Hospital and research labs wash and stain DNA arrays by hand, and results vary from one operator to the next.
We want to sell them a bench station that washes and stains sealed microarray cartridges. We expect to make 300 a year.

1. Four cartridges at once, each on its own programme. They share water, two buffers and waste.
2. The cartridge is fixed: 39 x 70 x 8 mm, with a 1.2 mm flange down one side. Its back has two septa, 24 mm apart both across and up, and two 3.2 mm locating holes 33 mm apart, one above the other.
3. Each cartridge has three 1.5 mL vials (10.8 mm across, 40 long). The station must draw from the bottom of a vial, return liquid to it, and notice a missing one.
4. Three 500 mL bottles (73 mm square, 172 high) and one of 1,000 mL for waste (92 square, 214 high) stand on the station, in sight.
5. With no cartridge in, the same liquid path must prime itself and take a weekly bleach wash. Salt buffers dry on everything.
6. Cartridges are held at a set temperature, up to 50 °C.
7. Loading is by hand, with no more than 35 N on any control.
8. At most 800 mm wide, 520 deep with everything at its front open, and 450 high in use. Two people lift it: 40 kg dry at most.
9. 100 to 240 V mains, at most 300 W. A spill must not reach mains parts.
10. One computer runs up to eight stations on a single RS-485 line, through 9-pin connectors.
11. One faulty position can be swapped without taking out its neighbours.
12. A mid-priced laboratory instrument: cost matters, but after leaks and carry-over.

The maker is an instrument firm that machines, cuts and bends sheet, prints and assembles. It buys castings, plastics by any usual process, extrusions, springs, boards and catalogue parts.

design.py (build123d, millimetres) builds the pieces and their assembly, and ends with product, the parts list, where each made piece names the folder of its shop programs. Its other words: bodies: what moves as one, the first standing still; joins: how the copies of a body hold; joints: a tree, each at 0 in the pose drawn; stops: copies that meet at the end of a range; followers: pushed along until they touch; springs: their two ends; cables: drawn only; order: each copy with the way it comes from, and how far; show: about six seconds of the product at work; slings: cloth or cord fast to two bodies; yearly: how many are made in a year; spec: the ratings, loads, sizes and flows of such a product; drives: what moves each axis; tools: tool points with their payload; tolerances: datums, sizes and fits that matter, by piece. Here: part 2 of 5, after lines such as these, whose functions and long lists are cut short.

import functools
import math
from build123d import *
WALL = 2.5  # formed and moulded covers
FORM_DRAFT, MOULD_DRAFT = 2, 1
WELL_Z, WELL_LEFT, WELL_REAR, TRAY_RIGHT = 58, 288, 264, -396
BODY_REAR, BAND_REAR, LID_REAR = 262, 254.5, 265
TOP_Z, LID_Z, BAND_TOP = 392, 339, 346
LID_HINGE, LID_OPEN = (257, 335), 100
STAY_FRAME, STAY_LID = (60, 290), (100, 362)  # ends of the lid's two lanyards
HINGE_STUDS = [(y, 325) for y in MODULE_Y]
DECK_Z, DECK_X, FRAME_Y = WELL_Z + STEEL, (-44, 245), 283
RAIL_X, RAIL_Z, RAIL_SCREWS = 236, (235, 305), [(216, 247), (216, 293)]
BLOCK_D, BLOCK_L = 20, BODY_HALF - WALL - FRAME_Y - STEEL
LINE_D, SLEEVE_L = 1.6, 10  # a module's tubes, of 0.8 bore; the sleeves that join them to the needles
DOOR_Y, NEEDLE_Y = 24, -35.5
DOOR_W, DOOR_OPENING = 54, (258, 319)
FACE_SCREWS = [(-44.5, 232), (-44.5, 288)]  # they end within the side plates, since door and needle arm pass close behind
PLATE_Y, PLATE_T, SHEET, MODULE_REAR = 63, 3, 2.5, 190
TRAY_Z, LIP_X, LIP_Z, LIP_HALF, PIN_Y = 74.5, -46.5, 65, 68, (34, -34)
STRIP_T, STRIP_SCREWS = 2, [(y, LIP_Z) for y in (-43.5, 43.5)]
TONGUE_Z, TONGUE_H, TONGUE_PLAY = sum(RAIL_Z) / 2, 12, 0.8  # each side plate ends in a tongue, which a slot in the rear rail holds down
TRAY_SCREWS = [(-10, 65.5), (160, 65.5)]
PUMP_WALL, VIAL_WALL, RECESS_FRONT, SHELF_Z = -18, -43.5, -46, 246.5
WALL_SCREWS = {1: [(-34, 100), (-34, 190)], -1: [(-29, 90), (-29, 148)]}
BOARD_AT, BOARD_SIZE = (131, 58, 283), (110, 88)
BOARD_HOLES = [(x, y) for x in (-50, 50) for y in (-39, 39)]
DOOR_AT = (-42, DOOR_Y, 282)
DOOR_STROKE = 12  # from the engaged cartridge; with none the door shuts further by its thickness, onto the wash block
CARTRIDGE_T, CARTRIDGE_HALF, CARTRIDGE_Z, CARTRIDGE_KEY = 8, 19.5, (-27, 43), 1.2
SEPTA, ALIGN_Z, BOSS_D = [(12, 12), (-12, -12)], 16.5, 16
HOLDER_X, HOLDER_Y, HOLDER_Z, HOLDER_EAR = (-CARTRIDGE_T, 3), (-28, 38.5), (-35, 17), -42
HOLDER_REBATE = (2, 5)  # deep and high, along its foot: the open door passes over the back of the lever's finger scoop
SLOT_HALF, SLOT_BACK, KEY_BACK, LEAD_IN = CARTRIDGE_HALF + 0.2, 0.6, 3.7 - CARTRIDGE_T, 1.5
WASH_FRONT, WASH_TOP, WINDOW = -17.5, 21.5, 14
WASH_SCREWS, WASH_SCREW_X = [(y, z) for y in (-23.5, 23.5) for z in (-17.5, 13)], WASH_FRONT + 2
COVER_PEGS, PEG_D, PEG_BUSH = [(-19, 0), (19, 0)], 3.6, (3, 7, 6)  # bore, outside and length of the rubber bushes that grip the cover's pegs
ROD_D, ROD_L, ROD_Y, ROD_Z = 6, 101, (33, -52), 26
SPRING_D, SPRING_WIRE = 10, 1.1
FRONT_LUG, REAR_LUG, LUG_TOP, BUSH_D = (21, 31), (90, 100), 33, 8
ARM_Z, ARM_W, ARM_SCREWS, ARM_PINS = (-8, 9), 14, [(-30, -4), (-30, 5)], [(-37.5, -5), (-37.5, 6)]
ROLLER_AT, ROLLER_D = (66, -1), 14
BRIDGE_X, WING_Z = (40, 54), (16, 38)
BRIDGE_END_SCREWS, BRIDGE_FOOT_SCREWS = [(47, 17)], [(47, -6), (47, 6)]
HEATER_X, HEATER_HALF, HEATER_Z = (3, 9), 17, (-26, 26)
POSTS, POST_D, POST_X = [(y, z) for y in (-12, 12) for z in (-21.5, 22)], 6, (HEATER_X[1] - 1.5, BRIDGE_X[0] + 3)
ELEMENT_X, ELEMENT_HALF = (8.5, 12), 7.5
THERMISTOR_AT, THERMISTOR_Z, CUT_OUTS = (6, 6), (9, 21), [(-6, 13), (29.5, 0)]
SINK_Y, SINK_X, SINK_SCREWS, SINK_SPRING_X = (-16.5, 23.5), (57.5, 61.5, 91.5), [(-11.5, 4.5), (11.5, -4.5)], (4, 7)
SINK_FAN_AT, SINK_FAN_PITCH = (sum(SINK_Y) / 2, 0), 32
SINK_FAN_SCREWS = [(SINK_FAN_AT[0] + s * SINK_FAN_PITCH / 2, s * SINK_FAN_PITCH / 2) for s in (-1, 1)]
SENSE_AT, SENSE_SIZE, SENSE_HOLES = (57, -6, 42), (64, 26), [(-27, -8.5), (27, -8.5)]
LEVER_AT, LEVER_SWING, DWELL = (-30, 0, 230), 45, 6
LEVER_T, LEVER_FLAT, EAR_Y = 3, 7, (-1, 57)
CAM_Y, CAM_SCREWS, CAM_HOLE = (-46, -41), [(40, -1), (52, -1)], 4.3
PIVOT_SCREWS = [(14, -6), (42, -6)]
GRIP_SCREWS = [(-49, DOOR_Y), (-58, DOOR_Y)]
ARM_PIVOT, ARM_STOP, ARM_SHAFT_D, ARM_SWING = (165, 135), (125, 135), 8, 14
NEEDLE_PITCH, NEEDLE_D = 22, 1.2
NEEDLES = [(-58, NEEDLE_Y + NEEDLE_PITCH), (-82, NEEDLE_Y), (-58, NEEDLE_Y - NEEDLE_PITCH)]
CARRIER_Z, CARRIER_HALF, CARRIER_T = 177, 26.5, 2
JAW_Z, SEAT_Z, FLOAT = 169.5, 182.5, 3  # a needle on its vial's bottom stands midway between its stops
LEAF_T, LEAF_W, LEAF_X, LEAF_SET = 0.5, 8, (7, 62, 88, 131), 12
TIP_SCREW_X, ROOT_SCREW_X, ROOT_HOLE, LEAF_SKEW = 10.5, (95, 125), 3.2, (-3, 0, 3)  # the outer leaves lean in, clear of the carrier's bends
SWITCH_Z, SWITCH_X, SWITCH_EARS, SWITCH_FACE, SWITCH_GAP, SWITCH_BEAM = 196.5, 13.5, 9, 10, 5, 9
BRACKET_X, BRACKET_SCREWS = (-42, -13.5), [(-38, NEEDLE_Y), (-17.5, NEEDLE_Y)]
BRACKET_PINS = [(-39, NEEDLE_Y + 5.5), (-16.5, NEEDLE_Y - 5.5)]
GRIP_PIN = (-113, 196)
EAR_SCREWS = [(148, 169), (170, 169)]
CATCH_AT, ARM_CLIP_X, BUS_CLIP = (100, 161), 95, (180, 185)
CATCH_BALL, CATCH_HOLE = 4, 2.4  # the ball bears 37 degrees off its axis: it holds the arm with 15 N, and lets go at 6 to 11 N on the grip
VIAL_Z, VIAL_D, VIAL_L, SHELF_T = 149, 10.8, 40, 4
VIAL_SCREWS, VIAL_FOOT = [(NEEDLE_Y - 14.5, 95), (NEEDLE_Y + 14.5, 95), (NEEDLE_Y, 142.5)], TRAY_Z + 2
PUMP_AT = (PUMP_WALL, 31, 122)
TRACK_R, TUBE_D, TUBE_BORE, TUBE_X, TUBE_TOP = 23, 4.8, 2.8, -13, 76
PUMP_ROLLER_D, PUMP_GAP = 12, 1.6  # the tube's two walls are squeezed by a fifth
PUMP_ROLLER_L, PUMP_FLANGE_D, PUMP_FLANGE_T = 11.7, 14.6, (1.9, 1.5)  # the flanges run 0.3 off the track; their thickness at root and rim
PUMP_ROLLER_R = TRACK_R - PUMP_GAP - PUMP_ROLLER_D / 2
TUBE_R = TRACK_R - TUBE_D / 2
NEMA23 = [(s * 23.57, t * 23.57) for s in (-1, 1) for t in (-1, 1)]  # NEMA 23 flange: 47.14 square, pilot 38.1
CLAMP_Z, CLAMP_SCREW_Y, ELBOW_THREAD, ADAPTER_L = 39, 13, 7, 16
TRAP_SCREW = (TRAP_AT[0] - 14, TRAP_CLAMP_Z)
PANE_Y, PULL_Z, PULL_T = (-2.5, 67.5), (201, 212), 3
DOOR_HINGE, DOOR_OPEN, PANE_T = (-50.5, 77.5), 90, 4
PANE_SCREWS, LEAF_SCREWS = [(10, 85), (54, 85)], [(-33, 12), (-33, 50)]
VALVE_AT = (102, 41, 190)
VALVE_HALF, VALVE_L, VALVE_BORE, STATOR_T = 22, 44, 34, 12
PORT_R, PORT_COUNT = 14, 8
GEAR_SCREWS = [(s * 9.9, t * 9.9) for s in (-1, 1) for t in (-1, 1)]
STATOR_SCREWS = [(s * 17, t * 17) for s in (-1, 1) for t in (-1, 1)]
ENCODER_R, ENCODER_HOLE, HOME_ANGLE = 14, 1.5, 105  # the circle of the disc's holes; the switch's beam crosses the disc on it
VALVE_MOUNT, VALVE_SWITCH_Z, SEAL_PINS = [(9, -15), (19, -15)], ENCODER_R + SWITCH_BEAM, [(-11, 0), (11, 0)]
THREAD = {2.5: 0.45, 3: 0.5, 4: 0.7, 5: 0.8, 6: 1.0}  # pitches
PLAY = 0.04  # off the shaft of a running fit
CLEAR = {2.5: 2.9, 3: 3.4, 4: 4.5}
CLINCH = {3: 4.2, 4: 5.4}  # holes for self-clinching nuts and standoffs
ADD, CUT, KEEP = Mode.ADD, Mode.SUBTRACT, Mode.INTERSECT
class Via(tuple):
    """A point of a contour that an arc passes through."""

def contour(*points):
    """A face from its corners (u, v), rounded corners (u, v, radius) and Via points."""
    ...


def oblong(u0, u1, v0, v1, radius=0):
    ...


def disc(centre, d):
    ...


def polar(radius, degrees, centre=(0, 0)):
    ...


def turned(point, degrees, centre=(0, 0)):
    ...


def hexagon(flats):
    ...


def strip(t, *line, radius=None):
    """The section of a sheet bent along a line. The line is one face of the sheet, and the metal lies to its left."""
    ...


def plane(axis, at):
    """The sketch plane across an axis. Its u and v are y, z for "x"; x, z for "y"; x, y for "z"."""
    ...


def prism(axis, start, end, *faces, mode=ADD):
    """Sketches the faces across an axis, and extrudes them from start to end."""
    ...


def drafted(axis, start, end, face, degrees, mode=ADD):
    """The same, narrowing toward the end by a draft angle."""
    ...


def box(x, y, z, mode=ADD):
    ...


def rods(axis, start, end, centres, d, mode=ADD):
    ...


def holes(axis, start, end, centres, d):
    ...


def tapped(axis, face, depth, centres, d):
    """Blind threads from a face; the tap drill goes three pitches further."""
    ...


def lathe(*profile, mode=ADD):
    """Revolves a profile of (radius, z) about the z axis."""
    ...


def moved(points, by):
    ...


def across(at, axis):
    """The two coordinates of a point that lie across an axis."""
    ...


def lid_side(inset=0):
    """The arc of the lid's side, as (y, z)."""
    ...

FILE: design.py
def make_lip_strip():
    """Covers the floor's lip; it is notched for the module's screw, and open over the locating pins."""
    low, top, notch = WELL_Z + 1, TRAY_Z - 0.5, LIP_Z + 5.5
    half = [(6.5, notch, 1), (6.5, low, 2), (LIP_HALF, low, 2), (LIP_HALF, top)]
    with BuildPart() as cover:
        prism("x", LIP_X - STRIP_T, LIP_X, contour(*half, *[(-y, *rest) for y, *rest in half[::-1]]))
        holes("x", LIP_X - STRIP_T, LIP_X, [(y, LIP_Z) for y in PIN_Y], 5.5)
        holes("x", LIP_X - STRIP_T, LIP_X, STRIP_SCREWS, CLEAR[3])
    return cover.part


PLATE_FRONT = [(-30, 296, 3), (-50, 296, 2), (-50, 224, 2), (-43, 224, 2), (-43, 72, 2), (-28, 72, 2), (-28, DECK_Z, 2), (MODULE_REAR, DECK_Z, 3)]
TONGUE_HALF = [(MODULE_REAR, 22, 5), (RAIL_X - 8, TONGUE_H / 2, 5), (RAIL_X + 0.5, TONGUE_H / 2), (RAIL_X + 2.5, TONGUE_H / 2 - 2)]  # its tip leads it into the slot
TONGUE = [(x, TONGUE_Z - z, *r) for x, z, *r in TONGUE_HALF] + [(x, TONGUE_Z + z, *r) for x, z, *r in TONGUE_HALF[::-1]]
# The door's flag enters one beam 1 before a cartridge seats, and a second as well 1 before the wash block does.
DOOR_SWITCH = (DOOR_AT[0] + REAR_LUG[1] - 1, DOOR_Y + ROD_Y[1] - SWITCH_FACE, DOOR_AT[2] + 47.5)
WASH_SWITCH = (DOOR_SWITCH[0] + CARTRIDGE_T + SWITCH_BEAM, DOOR_SWITCH[1], DOOR_AT[2] + 39)
DOOR_SWITCH_SCREWS = [(DOOR_SWITCH[0] + s * SWITCH_EARS, DOOR_SWITCH[2]) for s in (-1, 1)] + [(WASH_SWITCH[0], WASH_SWITCH[2] + s * SWITCH_EARS) for s in (-1, 1)]
RIGHT_SCREWS = [ARM_PIVOT, ARM_STOP]
LEFT_SCREWS = RIGHT_SCREWS + moved(BRIDGE_END_SCREWS, across(DOOR_AT, "y")) + moved(VALVE_MOUNT, across(VALVE_AT, "y"))
FLANGE_SCREWS = {side: TRAY_SCREWS + centres for side, centres in WALL_SCREWS.items()}
BOARD_POSTS = moved(BOARD_HOLES, across(BOARD_AT, "y"))


def make_left_plate():
    span = (PLATE_Y, PLATE_Y + PLATE_T)
    with BuildPart() as plate:
        prism("y", *span, contour(*PLATE_FRONT, *TONGUE, (MODULE_REAR, 330, 3), (73, 330, 3), (73, 318, 3), (-30, 318, 3)))
        prism("y", *span, oblong(22, 62, 250, 298, 6), oblong(55, 110, 88, 150, 8), mode=CUT)
        holes("y", *span, LEFT_SCREWS, CLEAR[4])
        holes("y", *span, FLANGE_SCREWS[1], CLEAR[3])
        holes("y", *span, [*FACE_SCREWS, TRAP_SCREW], 3)
        holes("y", *span, BOARD_POSTS, CLINCH[3])
    return plate.part


def make_right_plate():
    span = (-PLATE_Y - PLATE_T, -PLATE_Y)
    with BuildPart() as plate:
        prism("y", *span, contour(*PLATE_FRONT, *TONGUE, (MODULE_REAR, 305, 3), (95, 305, 5), (82, 336, 3), (36, 336, 3), (25, 318, 5), (-30, 318, 3)))
        prism("y", *span, oblong(74, 170, 200, 285, 8), disc(BOARD_POSTS[2], 8), mode=CUT)  # for a driver to the controller's screws
        holes("y", *span, RIGHT_SCREWS, CLEAR[4])
        holes("y", *span, FLANGE_SCREWS[-1], CLEAR[3])
        holes("y", *span, FACE_SCREWS + DOOR_SWITCH_SCREWS, 3)
        holes("y", *span, [CATCH_AT], 6)
    return plate.part


ELBOWS = [(s * TUBE_R, TUBE_TOP + 6) for s in (-1, 1)]


def make_bulkhead():
    """Pump recess, vial wall and the shelf that carries the bridge. Slots set the vial holder's height."""
    side, low, back = PLATE_Y - SHEET, TRAY_Z + 0.5, PUMP_WALL + SHEET
    with BuildPart() as wall:
        prism("z", low, 207, strip(SHEET, (RECESS_FRONT, side), (PUMP_WALL, side), (PUMP_WALL, 1), (VIAL_WALL, 1), (VIAL_WALL, -PLATE_Y), (-20, -PLATE_Y)))
        box((-50, VIAL_WALL + 2 * SHEET + 1.5), (-70, 5), (162, 210), CUT)
        box((-50, -19), (-70, -10), (162, 210), CUT)
        prism("y", 5, side - 4, strip(SHEET, (16, SHELF_Z), (PUMP_WALL, SHELF_Z), (PUMP_WALL, 200)))
        pump = across(PUMP_AT, "x")
        holes("x", PUMP_WALL, back, [pump], 38.3)
        holes("x", PUMP_WALL, back, moved(NEMA23, pump), CLEAR[4])
        holes("x", PUMP_WALL, back, moved(ELBOWS, pump), 5.2)
        holes("x", PUMP_WALL, back, moved(PIVOT_SCREWS, across(LEVER_AT, "x")), CLEAR[3])
        prism("x", VIAL_WALL, VIAL_WALL + SHEET, *[oblong(y - 1.7, y + 1.7, z - 3.2, z + 3.2, 1.5) for y, z in VIAL_SCREWS], mode=CUT)
        holes("z", SHELF_Z - SHEET, SHELF_Z, moved(BRIDGE_FOOT_SCREWS, DOOR_AT), CLEAR[4])
        for way, centres in WALL_SCREWS.items():
            holes("y", way * side, way * PLATE_Y, centres, CLINCH[3])
    return wall.part


# ======================================================================== Cartridge door
RODS = [(y, ROD_Z) for y in ROD_Y]
ALIGN_PINS = [(0, -ALIGN_Z), (0, ALIGN_Z)]
SENSE_SCREWS = moved(SENSE_HOLES, SENSE_AT[1:])


def make_bridge():
    foot, left, (low, top) = SHELF_Z - DOOR_AT[2], PLATE_Y - DOOR_Y, WING_Z
    with BuildPart() as bridge:
        prism("x", *BRIDGE_X, contour((-20.5, -7), (-15, foot), (24, foot), (29, -14), (29, 10, 5.5), (left, 10), (left, top, 2), (-61, top, 2), (-61, low, 2), (-20.5, low, 5.5)))
        rods("x", BRIDGE_X[1], SENSE_AT[0], SENSE_SCREWS, 7)
        prism("x", *BRIDGE_X, oblong(SINK_Y[0] - 0.6, SINK_Y[1] + 0.6, -11, 11, 3.5), mode=CUT)
        holes("x", *BRIDGE_X, RODS, ROD_D)
        holes("x", *BRIDGE_X, POSTS, CLEAR[3])
        holes("x", BRIDGE_X[0], POST_X[1], POSTS, POST_D)  # the posts' seats set the heater to the rails
        holes("x", BRIDGE_X[1], BRIDGE_X[1] - 1, POSTS, 6.5)
        tapped("x", SENSE_AT[0], -6, SENSE_SCREWS, 3)
        holes("z", top, ROD_Z, [(sum(BRIDGE_X) / 2, y) for y in ROD_Y], 4)
        tapped("z", foot, 7, BRIDGE_FOOT_SCREWS, 4)
        tapped("y", left, -7, BRIDGE_END_SCREWS, 4)
    return bridge.part


def make_guide_rail():
    """Origin: its front end, where a screw's head stops the open door. The bridge's set screw sets that stop to the cam."""
    r = ROD_D / 2 - PLAY / 2
    with BuildPart() as rail:
        lathe((0, 0), (r - 0.3, 0), (r, 0.3), (r, ROD_L - 0.3), (r - 0.3, ROD_L), (0, ROD_L))
        tapped("z", 0, 7.5, [(0, 0)], 4)
    return rail.part


def holder_frame():
    (front, back), (right, left), (low, top) = HOLDER_X, HOLDER_Y, HOLDER_Z
    half, seat, (under, over) = SLOT_HALF, CARTRIDGE_Z[0], ARM_Z
    with BuildPart() as holder:
        prism("x", front, back, contour((right, low, 1), (left, low, 1), (left, top, 1), (right, top, 1), (right, over + 1, 3.1), (HOLDER_EAR, over + 1, 1), (HOLDER_EAR, under - 1, 1), (right, under - 1, 3.1)))
        prism("x", back, FRONT_LUG[0], contour((left - 11, 2, 1), (left, 2, 1), (left, top, 1), (left - 11, top)))
        prism("x", *FRONT_LUG, oblong(left - 11, left, 2, LUG_TOP, 1))
        prism("x", front, back, oblong(-HEATER_HALF - 0.5, HEATER_HALF + 0.5, seat, top + 5, 3.1), mode=CUT)
        prism("x", front, SLOT_BACK, oblong(-half, half, seat, top + 5, 3.1), mode=CUT)
        prism("x", front, KEY_BACK, oblong(-half - CARTRIDGE_KEY, 0, seat, top + 5, 3.1), mode=CUT)  # groove for the cartridge's flange
        box((front, front + HOLDER_REBATE[0]), (right, left), (low, low + HOLDER_REBATE[1]), CUT)
        holes("x", *FRONT_LUG, RODS[:1], BUSH_D)
        holes("x", front, back, WASH_SCREWS + ARM_SCREWS + ARM_PINS, 3)
    return holder.part


MOUTH_R = 0.3


def make_cartridge_holder():
    """The mouth of its slot is chamfered, to lead the cartridge in."""
    ahead, top = HOLDER_X[0] - 4, HOLDER_Z[1]
    with BuildPart() as holder:
        add(holder_frame())
        for mouth in (oblong(ahead, SLOT_BACK, -SLOT_HALF, SLOT_HALF, MOUTH_R), oblong(ahead, KEY_BACK, -SLOT_HALF - CARTRIDGE_KEY, 0, MOUTH_R)):
            drafted("z", top - LEAD_IN, top, mouth, -45, CUT)
    return holder.part


def make_side_arm():
    """Two pins, whose holes are reamed with the door on its rails, keep it in line with the holder."""
    inner, outer, foot = ROD_Y[1] + ARM_W / 2, ROD_Y[1] - ARM_W / 2, HOLDER_X[1]
    with BuildPart() as arm:
        prism("z", *ARM_Z, contour((foot, -25), (foot, -41), (FRONT_LUG[0] - 2, outer), (REAR_LUG[1], outer), (REAR_LUG[1], inner), (FRONT_LUG[0] - 1, inner, 6), (foot + 10, -37, 6), (foot + 10, -25)))
        for lug in (FRONT_LUG, REAR_LUG):
            box(lug, (outer, inner), (ARM_Z[1], LUG_TOP))
        box(REAR_LUG, (ROD_Y[1] - 0.8, ROD_Y[1] + 0.8), (LUG_TOP, LUG_TOP + 9))  # flag for the door's switches
        holes("x", FRONT_LUG[0], REAR_LUG[1], RODS[1:], BUSH_D)
        holes("x", foot, foot + 10, ARM_SCREWS, CLEAR[3])
        holes("x", foot, FRONT_LUG[0], ARM_PINS, 3)
        holes("y", outer, inner, [ROLLER_AT], 5)
    return arm.part


def make_cam_roller():
    """Origin: its inner end."""
    with BuildPart() as roller:
        lathe((3, 0), (ROLLER_D / 2 - 0.4, 0), (ROLLER_D / 2, 0.4), (ROLLER_D / 2, 11.4), (ROLLER_D / 2 - 0.4, 11.8), (3, 11.8))
    return roller.part


def make_closing_spring():
    r, length = SPRING_D / 2, REAR_LUG[0] - BRIDGE_X[1]
    with BuildPart() as spring:
        lathe((r - SPRING_WIRE, 0), (r, 0), (r, length), (r - SPRING_WIRE, length))
    return spring.part


CHANNEL_X, WASH_FOOT = -13.8, -21
SEPTUM, SEPTUM_SEAT, SEPTUM_PLATE_T, SEPTUM_PLATE_TOP = (6, 2), 6.4, 0.8, 18  # across and thick; squeezed, a septum fills its seat
WASH_BACK = HOLDER_X[0] - SEPTUM_PLATE_T
SEPTUM_X = WASH_BACK - 0.85 * SEPTUM[1]


def make_wash_block():
    """With no cartridge the needles pierce its septa, and its channel closes the fluid path. Four screws hold it from the front; it comes off to change the septa."""
    back, half, top, ((y, z), (v, w)) = HOLDER_X[0], DOOR_W / 2, HOLDER_Z[1], SEPTA
    side = [(half, WASH_FOOT, 1), (half, top, 1), (half - 5, top, 3.1), (half - 5, WASH_TOP, 1)]
    corners = [oblong(*sorted((a - math.copysign(3.4, a), 2 * a)), *sorted((b - math.copysign(3.4, b), 3 * b)), 3.1) for a, b in WASH_SCREWS]
    with BuildPart() as block:
        prism("x", WASH_FRONT, back, contour(*side, *[(-u, *rest) for u, *rest in side[::-1]]))
        prism("y", -half, half, contour((back, WASH_TOP - LEAD_IN), (back, WASH_TOP), (back - LEAD_IN, WASH_TOP)), mode=CUT)  # leads the cartridge in
        box((WASH_BACK, back), (-half, half), (WASH_FOOT, SEPTUM_PLATE_TOP + 0.3), CUT)
        prism("x", WASH_FRONT, back, oblong(-WINDOW / 2, WINDOW / 2, -WINDOW / 2, WINDOW / 2, 3.1), mode=CUT)
        prism("x", WASH_FRONT, WASH_SCREW_X, *corners, mode=CUT)
        holes("x", back, back - 3, [(0, 0)], BOSS_D + 2)
        holes("x", WASH_FRONT, back, WASH_SCREWS, 3.2)
        holes("x", WASH_FRONT, WASH_FRONT + PEG_BUSH[2], COVER_PEGS, PEG_BUSH[1] - 0.2)
        holes("x", WASH_FRONT, back, ALIGN_PINS, 3.6)
        holes("x", back, SEPTUM_X, SEPTA, SEPTUM_SEAT)
        holes("x", back, CHANNEL_X, SEPTA, 2.2)
        holes("z", WASH_FOOT, z + 2.5, [(CHANNEL_X, y)], 3.3)  # the channel
        drafted("z", z + 2.5, z + 3.4, disc((CHANNEL_X, y), 3.3), 59, CUT)
        holes("z", WASH_FOOT, WASH_FOOT + 7.2, [(CHANNEL_X, y)], 4)
        holes("y", -half, y, [(CHANNEL_X, w)], 3.3)
        holes("y", -half, 7.2 - half, [(CHANNEL_X, w)], 4)
    return block.part


def make_septum_plate():
    """Clamped between wash block and holder, it squeezes both septa, and holds them when the needles are drawn out"""
    half, span = DOOR_W / 2, (WASH_BACK, HOLDER_X[0])
    with BuildPart() as plate:
        prism("x", *span, oblong(-half, half, WASH_FOOT, SEPTUM_PLATE_TOP, 1))
        holes("x", *span, [(0, 0)], BOSS_D + 2)
        holes("x", *span, WASH_SCREWS, CLEAR[3])
        holes("x", *span, SEPTA, 3)
        holes("x", *span, ALIGN_PINS[:1], 4)
        prism("x", *span, oblong(-2.2, 2.2, ALIGN_Z - 2.2, ALIGN_Z + 10, 2), mode=CUT)
    return plate.part


def make_heater_block():
    """The holder slides over its sides, so all its leads leave by its top and back."""
    front, back = HEATER_X
    with BuildPart() as block:
        prism("x", front, back, oblong(-HEATER_HALF, HEATER_HALF, *HEATER_Z, 3))
        rods("x", front, -3, [(0, 0)], BOSS_D)
        half = ELEMENT_HALF + 0.1
        prism("x", ELEMENT_X[0], back, oblong(-half, half, -half, half), mode=CUT)  # seat of the thermoelectric element, with relieved corners
        holes("x", ELEMENT_X[0], back, [(s * (half - 1), t * (half - 1)) for s in (-1, 1) for t in (-1, 1)], 3.2)
        holes("x", front, back, POSTS + ALIGN_PINS, 3)
        holes("x", back, POST_X[0], POSTS, POST_D)
        holes("x", front, back, SEPTA, 5)
        holes("x", front, back, SINK_SCREWS, 4.3)
        holes("x", front, SINK_SPRING_X[1], SINK_SCREWS, 8.4)  # disc springs under shoulder screws press the element with 175 N, 0.8 MPa
        holes("z", HEATER_Z[1], THERMISTOR_Z[0] - 0.5, [THERMISTOR_AT], 2.6)
    return block.part


def make_heater_post():
    """A stainless tube: it bears its screw's load, and passes little heat."""
    length, r = POST_X[1] - POST_X[0], POST_D / 2 - PLAY / 2
    with BuildPart() as post:
        lathe((1.6, 0), (r - 0.3, 0), (r, 0.3), (r, length - 0.3), (r - 0.3, length), (1.6, length))
    return post.part


def heat_sink_section():
    """A neck that reaches through the bridge, a base, and nine fins; the two thick ones take the fan's screws."""
    nose, (base, root, tip) = ELEMENT_X[1], SINK_X
    fins = [(3.5 * k, 0.6) for k in range(4)] + [(SINK_FAN_PITCH / 2, 2.6)]
    upper = [p for z, half in fins for p in ((root, z - half, 0.5), (tip, z - half, 0.5), (tip, z + half, 0.5), (root, z + half, 0.5))][2:-1]
    upper += [(base, sum(fins[-1]), 0.5), (base, ELEMENT_HALF, 1), (nose, ELEMENT_HALF, 0.5)]
    return [*upper, *[(x, -z, r) for x, z, r in upper[::-1]]]


def make_heat_sink():
    with BuildPart() as sink:
        prism("y", *SINK_Y, contour(*heat_sink_section()))
        tapped("x", ELEMENT_X[1], 6, SINK_SCREWS, 3)
        tapped("x", SINK_X[2], -7, SINK_FAN_SCREWS, 3)
    return sink.part


HUB_BORE, HUB_FLATS, HUB_THREAD = NEEDLE_D + 0.1, 7, 5


def make_needle_hub():
    """Insulates a needle, which is bonded in it to a gauge on the bench: the two are one spare part, and turn with a 7 mm spanner.
    Origin: under its hexagon, with the M5 thread toward -z."""
    bore, end, corner = HUB_BORE / 2, -HUB_THREAD, 0.6 * HUB_FLATS
    with BuildPart() as hub:
        lathe((bore, end), (2, end), (2.5, end + 0.5), (2.5, -1.3), (2, -1.3), (2, 0), (corner, 0), (corner, 2.3), (corner - 0.7, 3), (1.8, 3), (1.8, 8), (bore, 8))
        prism("z", end, 8, hexagon(HUB_FLATS), mode=KEEP)
    return hub.part


# ======================================================================== Cartridge lever
LEVER_PIN_D = 6


def make_pivot_block():
    """Its two pads stop the lever at both ends of its swing."""
    back, (right, left) = PUMP_WALL - LEVER_AT[0], (EAR_Y[0] + LEVER_T, EAR_Y[1] - LEVER_T - 0.7)
    pad = [turned((-s, LEVER_FLAT), LEVER_SWING) for s in (4, 9)]
    with BuildPart() as block:
        prism("y", right + 3.5, left - 2.8, contour((back, -15), (back, LEVER_FLAT), (4, LEVER_FLAT), (-3, 5.4), *pad, (pad[1][0], -8, 2), (2, -15, 2)))
        rods("y", right, left, [(0, 0)], 8.4)
        holes("y", right, left, [(0, 0)], LEVER_PIN_D + 0.1)
        tapped("x", back, -8.5, PIVOT_SCREWS, 3)
    return block.part


def make_cartridge_lever():
    (right, left), top = EAR_Y, LEVER_FLAT + LEVER_T
    with BuildPart() as lever:
        prism("x", -26, 8, strip(LEVER_T, (left, 0), (left, top), (right, top), (right, 0)))
        prism("y", left - LEVER_T, left, contour((-26, 1), (-26, -2, 2), (-16, -8, 4), (8, -8, 6), (8, 1)))
        prism("y", right, right + LEVER_T, contour((-26, 1), (-26, -2, 2), (-16, -8, 4), (2, -16, 6), (30, -16, 10), (58, -8, 3), (58, 3.5, 3), (8, 3.5), (8, 1)))
        prism("z", LEVER_FLAT, top, contour((-25, DOOR_Y + 13), (-41, DOOR_Y + 7), (-62, DOOR_Y + 7, 3), (-62, DOOR_Y - 7, 3), (-41, DOOR_Y - 7), (-25, DOOR_Y - 13)))
        holes("y", right, left, [(0, 0)], LEVER_PIN_D)
        holes("y", right, right + LEVER_T, CAM_SCREWS, CAM_HOLE)
        holes("z", LEVER_FLAT, top, GRIP_SCREWS, CLEAR[3])
    return lever.part


CLIP_GROOVE = (1.6, 2.4)
LEVER_PIN_L = EAR_Y[1] - EAR_Y[0] + 2 * CLIP_GROOVE[1] + 0.2


def make_lever_pin():
    r = LEVER_PIN_D / 2 - PLAY / 2
    half = [(0, 0), (r - 0.3, 0), (r, 0.3), (r, CLIP_GROOVE[0]), (2.5, CLIP_GROOVE[0]), (2.5, CLIP_GROOVE[1]), (r, CLIP_GROOVE[1])]  # grooves for DIN 6799 5
    with BuildPart() as pin:
        lathe(*half, *[(radius, LEVER_PIN_L - z) for radius, z in half[::-1]])
    return pin.part


def make_locking_cam():
    """A hook that draws the door's roller forward, and ends in a dwell, on which friction holds the door open.
    Its lift has room for the give and play of the lever, so that the cartridge always comes clear of the alignment pins.
    With the lever up it stands 3 clear of the roller of an empty door"""
    x, z = DOOR_AT[0] + ROLLER_AT[0] - DOOR_STROKE - LEVER_AT[0], DOOR_AT[2] + ROLLER_AT[1] - LEVER_AT[2]
    dwell, start = math.hypot(x, z) + ROLLER_D / 2 + 0.02, math.degrees(math.atan2(z, x)) - LEVER_SWING + DWELL
    with BuildPart() as cam:
        prism("y", *CAM_Y, contour((34, -7, 5.9), (56, -7, 8), (62, -10, 8), (83, -10, 6), polar(84, 5), Via(polar(91, 25)), polar(100.5, 44), polar(94.8, 44), Via(polar(82.9, 27)),
                                   polar(dwell, start), Via(polar(dwell, 5)), polar(dwell, 1.5), Via((dwell - 1.8, -1.6)), (dwell - 6, -3), (60, -3, 4), (56, 5, 3), (34, 5, 5.9)))
        holes("y", *CAM_Y, CAM_SCREWS, 4)
    return cam.part


# ======================================================================== Needle arm
CARRIER_Y = (NEEDLE_Y - CARRIER_HALF, NEEDLE_Y + CARRIER_HALF)
CATCH_HOLES = [CATCH_AT, turned(CATCH_AT, ARM_SWING, ARM_PIVOT)]
LEAF_TIPS = [polar(TIP_SCREW_X, skew, needle) for skew, needle in zip(LEAF_SKEW, NEEDLES)]
ROOT_SCREWS = [polar(x, skew, needle) for skew, needle in zip(LEAF_SKEW, NEEDLES) for x in ROOT_SCREW_X]


def make_needle_carrier():
    (right, left), under, (outer, _), (middle, _) = CARRIER_Y, CARRIER_Z - CARRIER_T, *NEEDLES[:2]
    start, rear, skirt = outer + 21, ARM_PIVOT[0] + 12, CARRIER_Z - 12
    half = [(start + 1, 21), (start - 3, 21), (start - 3, 16), (outer - 5.5, 16), (outer - 5.5, CARRIER_HALF, 1), (outer - 12, CARRIER_HALF, 1), (outer - 12, 15, 2), (middle - 6, 11, 3), (middle - 13, 7, 2)]
    with BuildPart() as carrier:
        prism("x", start, rear, strip(CARRIER_T, (left, skirt), (left, CARRIER_Z), (right, CARRIER_Z), (right, skirt)))
        prism("z", under, CARRIER_Z, contour(*[(x, NEEDLE_Y + y, *r) for x, y, *r in half], *[(x, NEEDLE_Y - y, *r) for x, y, *r in half[::-1]]))
        prism("z", under, CARRIER_Z, oblong(middle - 5.5, middle + 15.5, NEEDLE_Y - 5.5, NEEDLE_Y + 5.5, 1), mode=CUT)
        holes("y", left - CARRIER_T, left, EAR_SCREWS, CLEAR[3])
        prism("y", right, right + CARRIER_T, contour((60, skirt + 1), (60, skirt), (88, 136, 8), (114, 113, 8), (rear, 113, 6), (rear, skirt + 1)))
        holes("y", right, left, [ARM_PIVOT], 10)
        holes("y", right, right + CARRIER_T, CATCH_HOLES, CATCH_HOLE)
        reach, play = ARM_PIVOT[0] - ARM_STOP[0], ARM_SHAFT_D / 2 + 0.5
        lead = math.degrees(math.asin(ARM_SHAFT_D / 2 / reach))
        bow = [(r, 180 + a) for r, angles in ((reach + play, (-lead, ARM_SWING / 2, ARM_SWING + lead)), (reach - play, (ARM_SWING + lead, ARM_SWING / 2, -lead))) for a in angles]
        prism("y", right, right + CARRIER_T, contour(*[(Via if k % 3 == 1 else tuple)(polar(r, a, ARM_PIVOT)) for k, (r, a) in enumerate(bow)]), mode=CUT)  # its ends are the arm's stops
        holes("z", under, CARRIER_Z, ROOT_SCREWS, ROOT_HOLE)
        holes("z", under, CARRIER_Z, BRACKET_SCREWS, CLEAR[3])
        holes("z", under, CARRIER_Z, BRACKET_PINS, 2)
    return carrier.part


EAR_FACE = CARRIER_Y[1] + CARRIER_T


def make_carrier_ear():
    """The carrier's left bearing; a second deep flange would not clear the brake's punch"""
    x, z = ARM_PIVOT
    with BuildPart() as ear:
        prism("y", CARRIER_Y[1], EAR_FACE, contour((x - 23, CARRIER_Z - 3, 2), (x - 23, CARRIER_Z - 14, 4), (x - 9, z - 10, 6), (x + 11, z - 10, 6), (x + 11, CARRIER_Z - 3, 2)))
        holes("y", CARRIER_Y[1], EAR_FACE, [ARM_PIVOT], 10)
        holes("y", CARRIER_Y[1], EAR_FACE, EAR_SCREWS, CLEAR[3])
    return ear.part


def make_arm_shaft():
    """One is the arm's pivot, on which a collar sets the side play; the other is its stop. Origin: its left end."""
    length, r = 2 * PLATE_Y, ARM_SHAFT_D / 2 - PLAY / 2
    with BuildPart() as shaft:
        lathe((0, 0), (r - 0.5, 0), (r, 0.5), (r, length - 0.5), (r - 0.5, length), (0, length))
        tapped("z", 0, 7, [(0, 0)], 4)
        tapped("z", length, -7, [(0, 0)], 4)
    return shaft.part


LEAF_LINE = [(LEAF_X[0], SEAT_Z), (LEAF_X[1], SEAT_Z), (LEAF_X[2], CARRIER_Z), (LEAF_X[3], CARRIER_Z)]


def make_leaf_spring():
    """Its outer bend is set LEAF_SET degrees further down than it sits. That presses the needle on the vial's bottom with 0.8 N;
    and as the bend lies a third of the way from the root, the needle then stands plumb. Origin: on the bench, under its needle."""
    with BuildPart() as leaf:
        prism("y", -LEAF_W / 2, LEAF_W / 2, strip(LEAF_T, *LEAF_LINE, radius=3))
        holes("z", CARRIER_Z, SEAT_Z + 1, [(TIP_SCREW_X, 0)], CLEAR[2.5])
        holes("z", CARRIER_Z, SEAT_Z + 1, [(x, 0) for x in ROOT_SCREW_X], ROOT_HOLE)
    return leaf.part


HUB_DEPTH, TAIL_T, TUBE_WAY = 6.2, 5.3, LINE_D + 0.2
FLAG_TOP = SWITCH_Z + 1.2
NEEDLE_SEAL, NEEDLE_SEAL_ROOF = (1, 4.6, 5), SEAT_Z - 1  # bore, outside and length; squeezed by a sixth, it has room to lengthen toward the hub
NEEDLE_SEAL_Z = (NEEDLE_SEAL_ROOF - NEEDLE_SEAL[2], NEEDLE_SEAL_ROOF)


def needle_holder_moulding():
    """Its jaws straddle the carrier as hard stops, and a ledge squares it on the leaf's end. Its flag stands as far past the switch's beam on a vial
    as it stands short of it on none, when the holder has tilted down onto its upper jaw. Origin: on the bench, under its needle."""
    upper, lower = CARRIER_Z + FLOAT, CARRIER_Z - CARRIER_T - FLOAT
    side = contour((-10, JAW_Z), (4, JAW_Z), (4, SEAT_Z - 3, 1), (7, SEAT_Z - 3, 1), (7, SEAT_Z - TAIL_T), (14, SEAT_Z - TAIL_T), (14, SEAT_Z),
                   (-10, SEAT_Z), (-10, upper), (-4, upper, 1), (-4, lower, 1), (-10, lower))
    with BuildPart() as holder:
        for end in (-4.3, 4.3):
            drafted("y", 0, end, side, 0.6)
            drafted("y", 0, math.copysign(LEAF_W / 2, end), oblong(4, LEAF_X[0], SEAT_Z - 1, SEAT_Z + 1), 0.6)
        box((2.5, 6.5), (-0.8, 0.8), (SEAT_Z - 1, FLAG_TOP))
        holes("z", JAW_Z, NEEDLE_SEAL_Z[1], [(0, 0)], 5 - THREAD[5])
        holes("z", JAW_Z, SEAT_Z, [(0, 0)], TUBE_WAY)
    return holder.part


def make_needle_holder():
    with BuildPart() as holder:
        add(needle_holder_moulding())
        holes("z", JAW_Z, JAW_Z + HUB_DEPTH, [(0, 0)], 5)
        holes("z", SEAT_Z - TAIL_T, SEAT_Z, [(TIP_SCREW_X, 0)], 2.5)
    return holder.part


NEEDLE_TIP, NEEDLE_L, NEEDLE_BEVEL = VIAL_Z - VIAL_L + 4.4, 66, 45
NEEDLE_Z = (NEEDLE_TIP, NEEDLE_TIP + NEEDLE_L)

def make_vial_needle():
    """Its tip is bevelled, and so stays open when it stands on the vial's bottom. It unscrews downward with its hub; seal and tube stay in the holder."""
    r, length, rise = NEEDLE_D / 2, NEEDLE_L, NEEDLE_D * math.tan(math.radians(NEEDLE_BEVEL))
    with BuildPart() as needle:
        lathe((r - 0.2, 0), (r, 0), (r, length), (r - 0.2, length))
        prism("y", -1, 1, contour((-2 * r, -rise / 2), (2 * r, -rise / 2), (2 * r, 1.5 * rise)), mode=CUT)
    return needle.part


SWITCH_SIDE = [1, -1, -1]  # the way from each switch's ears to its slot
SWITCH_SCREWS = [[(x + SWITCH_X, SWITCH_Z + s * SWITCH_EARS) for s in (-1, 1)] for x, _ in NEEDLES]


def make_needle_lever():
    """Carries the three switches, and reaches through the faceplate to the grip."""
    left, right, t = NEEDLES[0][1] - SWITCH_FACE, NEEDLES[2][1] + SWITCH_FACE, CARRIER_T
    foot, top, (front, rear), (x, z) = CARRIER_Z + 2 * t + 0.5, SWITCH_Z + 13, BRACKET_X, GRIP_PIN
    with BuildPart() as lever:
        prism("x", front, rear, strip(t, (right, foot + 2), (right, CARRIER_Z), (left, CARRIER_Z), (left, foot + 2)))
        for y, nose in ((right, -50), (left - t, -74)):
            prism("y", y, y + t, contour((rear, foot + 1), (rear, foot + 2), (-38, top, 4), (nose, top, 1), (nose, foot - 1.5, 1), (front - 2, foot - 1.5), (front - 2, foot + 0.5), (front, foot + 0.5)))
        with BuildPart():  # the tang
            prism("z", z - 6, z + 8, strip(t, (-73, left), (-80, left), (-91, NEEDLE_Y + t / 2), (x - 7.5, NEEDLE_Y + t / 2)))
            prism("y", right, left + 1, contour((-72, z - 6), (-72, z + 8), (-97, z + 8), (x + 6, z + 3), (x - 8, z + 3), (x - 8, z - 3.5), (x + 6, z - 5), (-97, z - 6)), mode=KEEP)
        holes("z", CARRIER_Z, CARRIER_Z + t, BRACKET_SCREWS, CLEAR[3])
        holes("z", CARRIER_Z, CARRIER_Z + t, BRACKET_PINS, 2)
        holes("y", left - t, left, SWITCH_SCREWS[0] + SWITCH_SCREWS[1], 3)
        holes("y", right, right + t, SWITCH_SCREWS[2], 3)
        holes("y", NEEDLE_Y - t, NEEDLE_Y + t, [GRIP_PIN], 2)
    return lever.part


# ======================================================================== Pump
PUMP_FLOOR, SPIDER_X = -4, (-22.5, -19)
PUMP_ROLLERS = [polar(PUMP_ROLLER_R, a) for a in (30, 150, 270)]
CLAMP_SEAT, CLAMP_SCREWS = TUBE_X + TUBE_D / 2, [(s * CLAMP_SCREW_Y, CLAMP_Z) for s in (-1, 1)]
ROTOR_SCREW_X, CLAMP_GAP = -11, TUBE_D - 0.8


def make_pump_head():
    """Its track is centred on the shaft with a setting ring before its screws are tightened."""
    r, half = TRACK_R, TRACK_R + 4
    with BuildPart() as head:
        prism("x", 0, PUMP_FLOOR, oblong(-half, half, -half - 1, CLAMP_Z + 7, 3))
        prism("x", PUMP_FLOOR, SPIDER_X[1], contour((-half, 10), (-half, 0), Via((0, -half)), (half, 0), (half, 10), (r + 1, 10), (r, 0), Via((0, -r)), (-r, 0), (-r - 1, 10)))
        prism("x", PUMP_FLOOR, CLAMP_SEAT, *[oblong(*sorted((s * 9, s * 26)), CLAMP_Z - 5, CLAMP_Z + 5, 1) for s in (-1, 1)])
        holes("x", 0, PUMP_FLOOR, [(0, 0)], 10)
        holes("x", 0, PUMP_FLOOR, NEMA23, 4.3)
        holes("x", 0, CLAMP_SEAT, CLAMP_SCREWS, 3)
    return head.part


def make_pump_rotor():
    arms = [p for a in (30, 150, 270) for p in ((*turned((PUMP_ROLLER_R + 4.5, -4.5), a), 4), (*turned((PUMP_ROLLER_R + 4.5, 4.5), a), 4), (*polar(7, a + 60), 6))]
    with BuildPart() as rotor:
        prism("x", *SPIDER_X, contour(*arms))
        rods("x", SPIDER_X[1], PUMP_FLOOR - 1, [(0, 0)], 13)
        holes("x", SPIDER_X[0], 0, [(0, 0)], 6.35)
        holes("x", *SPIDER_X, PUMP_ROLLERS, 3)
        holes("z", 0, 7, [(ROTOR_SCREW_X, 0)], 3)
    return rotor.part


def make_pump_roller():
    """Its flanges keep the flattened tube between them, whichever way the pump runs."""
    r, rim, (root, tip) = PUMP_ROLLER_D / 2, PUMP_FLANGE_D / 2, PUMP_FLANGE_T
    half = [(2, 0), (rim - 0.3, 0), (rim, 0.3), (rim, tip), (r, root)]
    with BuildPart() as roller:
        lathe(*half, *[(radius, PUMP_ROLLER_L - z) for radius, z in half[::-1]])
    return roller.part


def make_tube_clamp():
    """Origin: its seat, on its screw; the tube lies toward +x."""
    at = TUBE_R - CLAMP_SCREW_Y
    with BuildPart() as clamp:
        prism("z", CLAMP_GAP, 7, oblong(-4, 13, -5, 5, 1))
        drafted("z", CLAMP_GAP, 0, disc((0, 0), 7), MOULD_DRAFT)
        drafted("z", CLAMP_GAP, 0, oblong(2.5, at - 2.5, -4.5, 4.5, 0.5), MOULD_DRAFT)
        drafted("z", CLAMP_GAP, 0, oblong(at + 2.5, 12.5, -4.5, 4.5, 0.5), MOULD_DRAFT)
        holes("z", 0, 7, [(0, 0)], CLEAR[3])
    return clamp.part


def make_pump_door():
    with BuildPart() as door:
        prism("x", RECESS_FRONT - PANE_T, RECESS_FRONT, oblong(*PANE_Y, DOOR_HINGE[1] + 3, 207, 2))
        holes("x", RECESS_FRONT - PANE_T, RECESS_FRONT, PANE_SCREWS, CLEAR[3])
    return door.part


def make_door_pull():
    """The bar along the top of the pump door, by which a finger opens it."""
    with BuildPart() as pull:
        box((RECESS_FRONT - PANE_T - PULL_T, RECESS_FRONT - PANE_T), PANE_Y, PULL_Z)
    return pull.part


# ======================================================================== Selector valve
MOTOR_WALL, SWITCH_WALL = 6, 10
DISC_X = SWITCH_WALL + SWITCH_FACE
ROTOR_X, VALVE_SET_X = (11, 26, 29), 15  # on its thrust bearing; back and face of its flange
SEAL_CARRIER_X, SEAL_X = (23, 34.5, 38), (38, VALVE_L - 2)  # end of its stem, back and face
SEAL_LAND, SEAL_GROOVE = 3, 1.2
SEAL_D = 2 * PORT_R + SEAL_LAND
VALVE_PORTS = [polar(PORT_R, 90 + 360 * k / PORT_COUNT) for k in range(PORT_COUNT)]
VALVE_SWITCH_SCREWS = [(s * SWITCH_EARS, VALVE_SWITCH_Z) for s in (-1, 1)]
VALVE_WINDOW = (SWITCH_WALL, SWITCH_WALL + 17)


def make_valve_housing():
    h = VALVE_HALF
    with BuildPart() as housing:
        prism("x", 0, VALVE_L, oblong(-h, h, -h, h, 1))
        prism("x", 0, SWITCH_WALL, oblong(-h, h, -h, h + 7, 1))
        box(VALVE_WINDOW, (-h, h), (6, h), CUT)
        holes("x", MOTOR_WALL, VALVE_L, [(0, 0)], VALVE_BORE)
        holes("x", 0, 2.5, [(0, 0)], 22)
        holes("x", 0, MOTOR_WALL, [(0, 0)], 9)
        holes("x", 0, MOTOR_WALL, GEAR_SCREWS, CLEAR[3])
        holes("x", 0, SWITCH_WALL, VALVE_SWITCH_SCREWS, 3)
        holes("z", -h, -VALVE_BORE / 2 + 1, [(SEAL_X[0], 0)], CLEAR[4])  # what the seal weeps drips out here, clear of the gearhead
        tapped("x", VALVE_L, -7, STATOR_SCREWS, 3)
        tapped("y", h, -6.5, VALVE_MOUNT, 4)
    return housing.part


def make_valve_rotor():
    """Drives the seal's carrier, and has the encoder disc: a hole for each port, and one more for home. Its axis is z."""
    start, back, face = ROTOR_X
    with BuildPart() as rotor:
        lathe((4.3, start), (7.5, start), (8, start + 0.5), (8, DISC_X - 0.6), (16, DISC_X - 0.6), (16, DISC_X + 0.6), (8, DISC_X + 0.6), (8, back), (14, back), (14, face),
              (4.3, face), (4, face - 0.3), (4, start + 0.3))
        holes("z", DISC_X - 0.6, DISC_X + 0.6, [polar(ENCODER_R, a) for a in (*range(0, 360, 360 // PORT_COUNT), HOME_ANGLE)], ENCODER_HOLE)
        holes("z", back, face, SEAL_PINS, 3.2)
        holes("y", 0, 9, [(0, VALVE_SET_X)], 4)
    return rotor.part


def make_seal_carrier():
    """Backs the whole seal, and slides in the rotor. Six disc springs on its stem press it with 150 N, and still with 118 N when its lands are worn away. Its axis is z."""
    (start, back, face), stem = SEAL_CARRIER_X, 4 - PLAY / 2
    with BuildPart() as carrier:
        lathe((0, start), (stem - 0.5, start), (stem, start + 0.5), (stem, back), (SEAL_D / 2, back), (SEAL_D / 2, face), (0, face))
        holes("z", back, face, SEAL_PINS, 3)
    return carrier.part


def make_rotor_seal():
    """Its groove joins the middle port to one of the others. It bears only on lapped lands round the ports and the groove, with 0.5 MPa, five times the liquid's pressure.
    It takes 0.2 N m to turn, and 0.4 N m on dried salt."""
    face, land, groove = SEAL_X[1], SEAL_LAND / 2, SEAL_GROOVE / 2
    relief = (disc((0, 0), 2 * (PORT_R - land)) - contour((land, 0), (land, PORT_R), (-land, PORT_R), (-land, 0), Via((0, -land)))).face()
    with BuildPart() as seal:
        rods("x", *SEAL_X, [(0, 0)], SEAL_D)
        prism("x", face - 0.3, face, relief.fillet_2d(1.6, [v for v in relief.vertices() if v.Y > PORT_R / 2]), mode=CUT)
        prism("x", face - 0.8, face, contour((groove, 0), (groove, PORT_R), Via((0, PORT_R + groove)), (-groove, PORT_R), (-groove, 0), Via((0, -groove))), mode=CUT)
        holes("x", SEAL_X[0], SEAL_X[0] + 2.8, SEAL_PINS, 3.1)
    return seal.part


def make_valve_stator():
    """Its sealing face is lapped. Of PPSU, which bears bleach; such stators are often PEEK"""
    back, ports = VALVE_L + STATOR_T, VALVE_PORTS + [(0, 0)]
    with BuildPart() as stator:
        prism("x", VALVE_L, back, oblong(-VALVE_HALF + 0.5, VALVE_HALF - 0.5, -VALVE_HALF + 0.5, VALVE_HALF - 0.5, 2))
        rods("x", SEAL_X[1], VALVE_L, [(0, 0)], VALVE_BORE - 0.1)
        holes("x", back, back - 6.5, ports, 6)  # M6 flat-bottom ports for 1.6 mm tube
        holes("x", back, back - 8, ports, 5)
        holes("x", back, SEAL_X[1], ports, 1)
        holes("x", VALVE_L, back, STATOR_SCREWS, CLEAR[3])
    return stator.part


# ======================================================================== Bought parts
@functools.cache
def standard(name):
    """A catalogue screw, nut, clip, stud or foot, modelled simply from its name."""
    kind, size = name.split()
    d, length = (*map(float, size.lstrip("M").split("x")), 0)[:2]
    r, tip = d / 2, 0.12 * d
    shank = [(0, -length), (r - tip, -length), (r, tip - length)]
    with BuildPart() as part:
        if kind in ("ISO7380", "ISO7045", "TAPPING"):
            head, high = {"ISO7380": (0.95 * d, 0.55 * d), "ISO7045": (d, 0.78 * d), "TAPPING": (0.95 * d, 0.83 * d)}[kind]
            lathe(*shank, (r, 0), (head, 0), (head, 0.2 * high), Via((0.8 * head, 0.7 * high)), (0.45 * head, high), (0, high))
            prism("z", high, 0.3 * high, hexagon(0.62 * d) if kind == "ISO7380" else oblong(-0.4 * d, 0.4 * d, -0.1 * d, 0.1 * d), mode=CUT)
        elif kind == "ISO4762":
            lathe(*shank, (r, 0), (0.75 * d + 0.5, 0), (0.75 * d + 0.5, d), (0, d))
            prism("z", d, 0.45 * d, hexagon(0.8 * d), mode=CUT)
        elif kind == "ISO10642":
            lathe(*shank, (r, -0.62 * d), (1.12 * d, 0), (0, 0))
            prism("z", 0, -0.44 * d, hexagon(0.66 * d), mode=CUT)
        elif kind == "ISO4026":
            lathe(*shank, (r, 0), (0, 0))
            prism("z", 0, -0.4 * length, hexagon(d / 2), mode=CUT)
        elif kind in ("ISO4032", "ISO4035", "ISO10511"):
            flats, high = {3: (5.5, 2.4), 4: (7, 3.2), 10: (16, 5)}[d]
            prism("z", 0, high, hexagon(flats) - disc((0, 0), d))
            if kind == "ISO10511":
                prism("z", high, 1.25 * d, disc((0, 0), 0.9 * flats) - disc((0, 0), d))
        elif kind == "CLINCH":
            body, high = {3: (6.3, 1.5), 4: (7.9, 2)}[d]
            lathe((r, -0.9), (CLINCH[d] / 2, -0.9), (CLINCH[d] / 2, 0), (body / 2, 0), (body / 2, high), (r, high))
        elif kind == "INSERT":
            prism("z", 0, -length, disc((0, 0), d + 1) - disc((0, 0), d))
        elif kind == "DIN6799":
            prism("z", 0, 0.7, disc((0, 0), 11) - disc((0, 0), d) - contour((1.2, -2.1), (6, -3), (6, 3), (1.2, 2.1)))
        elif kind == "STANDOFF":
            prism("z", 0, length, disc((0, 0), d + 1.2) - disc((0, 0), d))
        elif kind == "STUD":
            lathe((0, 0), (r, 0), (r, length - tip), (r - tip, length), (0, length))
        elif kind == "FOOT":
            lathe((0, 0), (r, 0), (0.84 * r, -length), (0, -length))
    return part.part


def turned_part(*profile):
    with BuildPart() as part:
        lathe(*profile)
    return part.part


def ring_part(bore, outside, high):
    return turned_part((bore / 2, 0), (outside / 2, 0), (outside / 2, high), (bore / 2, high))


def block_part(x, y, z):
    with BuildPart() as part:
        box(x, y, z)
    return part.part


def make_shoulder_screw(d, length, thread, reach, head, high):
    """Origin: the end of its shoulder."""
    with BuildPart() as screw:
        lathe((0, -reach), (thread / 2, -reach), (thread / 2, 0), (d / 2 - PLAY / 2, 0), (d / 2 - PLAY / 2, length), (head / 2, length), (head / 2, length + high), (0, length + high))
        prism("z", length + high, length + 0.3 * high, hexagon(d / 2), mode=CUT)
    return screw.part


def make_grooved_pin(d, length, start, end):
    r, swell = d / 2, d / 2 + 0.02
    return turned_part((0, 0), (r - 0.3, 0), (r, 0.3), (r, start), (swell, start), (swell, end), (r, end), (r, length - 0.5), (r - 0.4, length), (0, length))


def make_arm_collar():
    with BuildPart() as collar:
        prism("z", 0, 8, disc((0, 0), 16) - disc((0, 0), ARM_SHAFT_D))
        holes("x", 0, 8, [(0, 4)], 4)
    return collar.part


def make_cable_clip():
    """Leads run through it along x."""
    with BuildPart() as clip:
        box((-8, 8), (-8, 8), (0, 1))
        prism("x", -4, 4, oblong(-7.5, 7.5, 0, 7, 1) - oblong(-6.3, 6.3, 1, 5.8))
    return clip.part


def stay_seat(side):
    """The free face of the block in the lid's side; z points to the wall."""
    wall = Edge.make_three_point_arc(*lid_side(WALL))
    share = (STAY_LID[1] - (wall @ 0).Y) / ((wall @ 1).Y - (wall @ 0).Y)
    out = (wall % share).rotate(Axis.Z, -90)
    seat = wall @ share - out * (BLOCK_L + 0.07)
    return Location(Plane(origin=(STAY_LID[0], side * seat.X, seat.Y), x_dir=(1, 0, 0), z_dir=(0, side * out.X, out.Y)))


def make_stay(side):
    """A lanyard, as it hangs under the shut lid; it is taut when the lid is open."""
    (x0, z0), (x1, z1), y = STAY_FRAME, STAY_LID, side * (FRAME_Y - 1.3)
    r, length = (x1 - x0) / 2, math.dist(STAY_FRAME, turned(STAY_LID, -LID_OPEN, LID_HINGE))
    low, eye = (z0 + z1 + math.pi * r - length) / 2, turned_part((2.1, -1), (6, -1), (6, 0), (2.1, 0))
    eyes = [stay_seat(side) * eye, Pos(x0, side * FRAME_Y, z0) * Rot(-90 * side, 0, 0) * eye]
    with BuildPart() as stay:
        with BuildLine(plane("y", y)) as path:
            Line((x0, z0 - 8), (x0, low))
            ThreePointArc((x0, low), (x0 + r, low - r), (x1, low))
            Line((x1, low), (x1, z1 - 8))
        with BuildSketch(Plane(origin=(x0, y, z0 - 8))):
            Circle(0.75)
        sweep(path=path.line)
        box((x0 - 1.5, x0 + 1.5), (y - side * 1.3, y + side * 1.3), (z0 - 15, z0 - 5))
        box((x1 - 1.5, x1 + 1.5), (y - side * 1.3, y + side * 1.9), (z1 - 15, z1 - 5))
        add(eyes)
    return stay.part


def make_spacer(thread, flats, length, stud=0):
    with BuildPart() as spacer:
        prism("z", 0, length, hexagon(flats))
        holes("z", length, length - 10, [(0, 0)], thread)
        rods("z", 0, -stud or 10, [(0, 0)], thread, ADD if stud else CUT)
    return spacer.part


def make_optical_switch():
    """Origin: the face under its ears; its slot opens toward -x."""
    near, far = SWITCH_FACE - SWITCH_GAP / 2, SWITCH_FACE + SWITCH_GAP / 2
    with BuildPart() as switch:
        prism("z", 0, 3, oblong(-3.2, 3.2, -SWITCH_EARS - 3.2, SWITCH_EARS + 3.2, 1))
        prism("y", -3.2, 3.2, contour((3.2, 3), (3.2, 15), (-12, 15), (-12, far), (-3, far), (-3, near), (-12, near), (-12, 3)))
        holes("z", 0, 3, [(0, -SWITCH_EARS), (0, SWITCH_EARS)], 3.2)
    return switch.part


def octagon(side, cut):
    h = side / 2
    return contour(*[turned(p, a) for a in (0, 90, 180, 270) for p in ((h, cut - h), (h, h - cut))])


def make_pump_motor():
    """Origin: its flange; the shaft points to -x."""
    with BuildPart() as motor:
        prism("x", 0, 6, oblong(-28.2, 28.2, -28.2, 28.2, 4))
        prism("x", 6, 56, octagon(56, 10))
        rods("x", 0, -1.6, [(0, 0)], 38.1)
        holes("x", -1.6, 50, [(0, 0)], 6.45)
        holes("x", 0, 6, NEMA23, 4)
    return motor.part


def make_motor_shaft(d, flat, start, end):
    with BuildPart() as shaft:
        rods("x", start, end, [(0, 0)], d - 0.01)
        box((end, end * 0.25), (-d, d), (flat, d), CUT)
    return shaft.part


def make_valve_motor():
    """Origin: the gearhead's face; the shaft points to +x."""
    with BuildPart() as motor:
        prism("x", -62, -28, octagon(42, 4))
        rods("x", -28, 0, [(0, 0)], 36)
        rods("x", 0, 2, [(0, 0)], 21.95)
        holes("x", 2, -25, [(0, 0)], 8.1)
        holes("x", 0, -6, GEAR_SCREWS, 3)
    return motor.part


def make_fan(side, thick, spacing, hole):
    with BuildPart() as fan:
        prism("z", 0, thick, oblong(-side / 2, side / 2, -side / 2, side / 2, 2) - disc((0, 0), 0.93 * side))
        rods("z", 0, thick - 1, [(0, 0)], 0.4 * side)
        prism("z", 0, 1.5, *[contour(*[turned(p, a) for p in ((0, -1), (0.48 * side, -1), (0.48 * side, 1), (0, 1))]) for a in (45, 135, 225, 315)])
        prism("z", 0.35 * thick, 0.6 * thick, *[contour(polar(0.18 * side, a), polar(0.44 * side, a + 8), polar(0.44 * side, a + 38), polar(0.18 * side, a + 36)) for a in range(0, 360, 60)])
        holes("z", 0, thick, [(s * spacing / 2, t * spacing / 2) for s in (-1, 1) for t in (-1, 1)], hole)
    return fan.part


def hinge_part(axis_at, span, leaf, fixed):
    """One half of a hinge: its leaf and every second knuckle; the fixed half has the pin."""
    marks = [span[0] + (span[1] - span[0]) * k / 5 for k in range(6)]
    with BuildPart() as half:
        for face, reach in leaf:
            prism("y", *reach, face)
        for k, (a, b) in enumerate(zip(marks, marks[1:])):
            if (k % 2 == 0) == fixed:
                rods("y", a + 0.1, b - 0.1, [axis_at], 5)
            else:
                holes("y", a - 0.1, b + 0.1, [axis_at], 5.3)
        rods("y", span[0] + 0.1, span[1] - 0.1, [axis_at], 2.5 if fixed else 2.6, ADD if fixed else CUT)
    return half.part


def make_door_hinge_base():
    x, z = DOOR_HINGE
    with BuildPart() as base:
        add(hinge_part(DOOR_HINGE, (-2, 66), [(contour((x - 4.2, TRAY_Z), (-27, TRAY_Z), (-27, z), (x, z), (x, z - 1.5), (x - 4.2, z - 1.5)), (3, 59))], True))
        holes("z", TRAY_Z, z, LEAF_SCREWS, 3)
    return base.part


def make_door_hinge_leaf():
    x, z = DOOR_HINGE
    with BuildPart() as leaf:
        add(hinge_part(DOOR_HINGE, (-2, 66), [(oblong(x - 1.5, RECESS_FRONT - PANE_T, z, z + 12.5), (-2, 66))], False))
        holes("x", x - 1.5, RECESS_FRONT - PANE_T, PANE_SCREWS, CLEAR[3])
    return leaf.part


def make_lid_hinge_base():
    with BuildPart() as base:
        add(hinge_part(LID_HINGE, (-275, 275), [(oblong(BAND_REAR, BAND_REAR + 1.2, 319, LID_HINGE[1]), (-275, 275))], True))
        holes("x", BAND_REAR, BAND_REAR + 1.2, HINGE_STUDS, 3)
    return base.part


def make_lid_hinge_leaf():
    (x, z), slope = LID_HINGE, math.tan(math.radians(FORM_DRAFT))
    low, high = [(LID_REAR - WALL - (h - LID_Z) * slope, h) for h in (z - 0.35, z + 22)]
    return hinge_part(LID_HINGE, (-275, 275), [(contour((x, low[1]), low, high, (high[0] - 1.2, high[1]), (low[0] - 1.2, z + 0.85), (x, z + 0.85)), (-275, 275))], False)


def make_bottle(side, high, capped):
    """A square media bottle with a 38-430 neck."""
    neck = high - 31
    with BuildPart() as bottle:
        for inset, mode in ((0, ADD), (1, CUT)):
            h = side / 2 - inset
            with BuildPart(mode=mode) as solid:
                prism("z", inset, neck + 1, oblong(-h, h, -h, h, 12 - inset))
                fillet(solid.edges().group_by(Axis.Z)[0], 7 - inset)
                r = 0.7 * side - 3.5 - inset
                lathe((0, 0), (r, 0), (r, neck - 0.74 * side), Via((0.47 * side - inset, neck - 0.36 * side - 0.6 * inset)), (17 - inset, neck - 3), (17 - inset, neck + 1), (0, neck + 1), mode=KEEP)
                rods("z", neck, high, [(0, 0)], 34 - 6 * inset)
        lathe((16.5, neck - 1), (21, neck - 1), (21, neck + 1), (16.5, neck + 1))
        for z, half in [(high - 13.5, 13)] if capped else [(high - 21, 0.5), (high - 15, 0.5)]:  # its thread
            lathe((16.5, z - half - 0.5), (18.5, z - half), (18.5, z + half), (16.5, z + half + 0.5))
    return bottle.part


def make_cap():
    """Origin: the rim of the bottle's neck. It is drilled for the dip tube."""
    with BuildPart() as cap:
        lathe((3.2, 0), (18.5, 0), (18.5, -27), (21, -27), (21, -24), (20.2, -24), (20.2, 1), (19.2, 2), (3.2, 2))
        prism("z", -24, 0, *[contour(polar(20, a - 2.5), polar(20.6, a), polar(20, a + 2.5)) for a in range(0, 360, 6)])
    return cap.part


def make_port_fitting(barb, inner):
    """barb, inner: the bores of the tubes outside and inside the cover."""
    r, ridge, bore, tail = 0.53 * barb, 0.585 * barb, 0.38 * inner, 0.56 * inner
    return turned_part((bore, -20), (tail, -20), (tail, -11.5), (5, -11.5), (5, 0), (9, 0), (9, 6), (8, 7), (r, 7), (r, 14), (ridge, 14), (0.45 * barb, 18), (bore, 18))
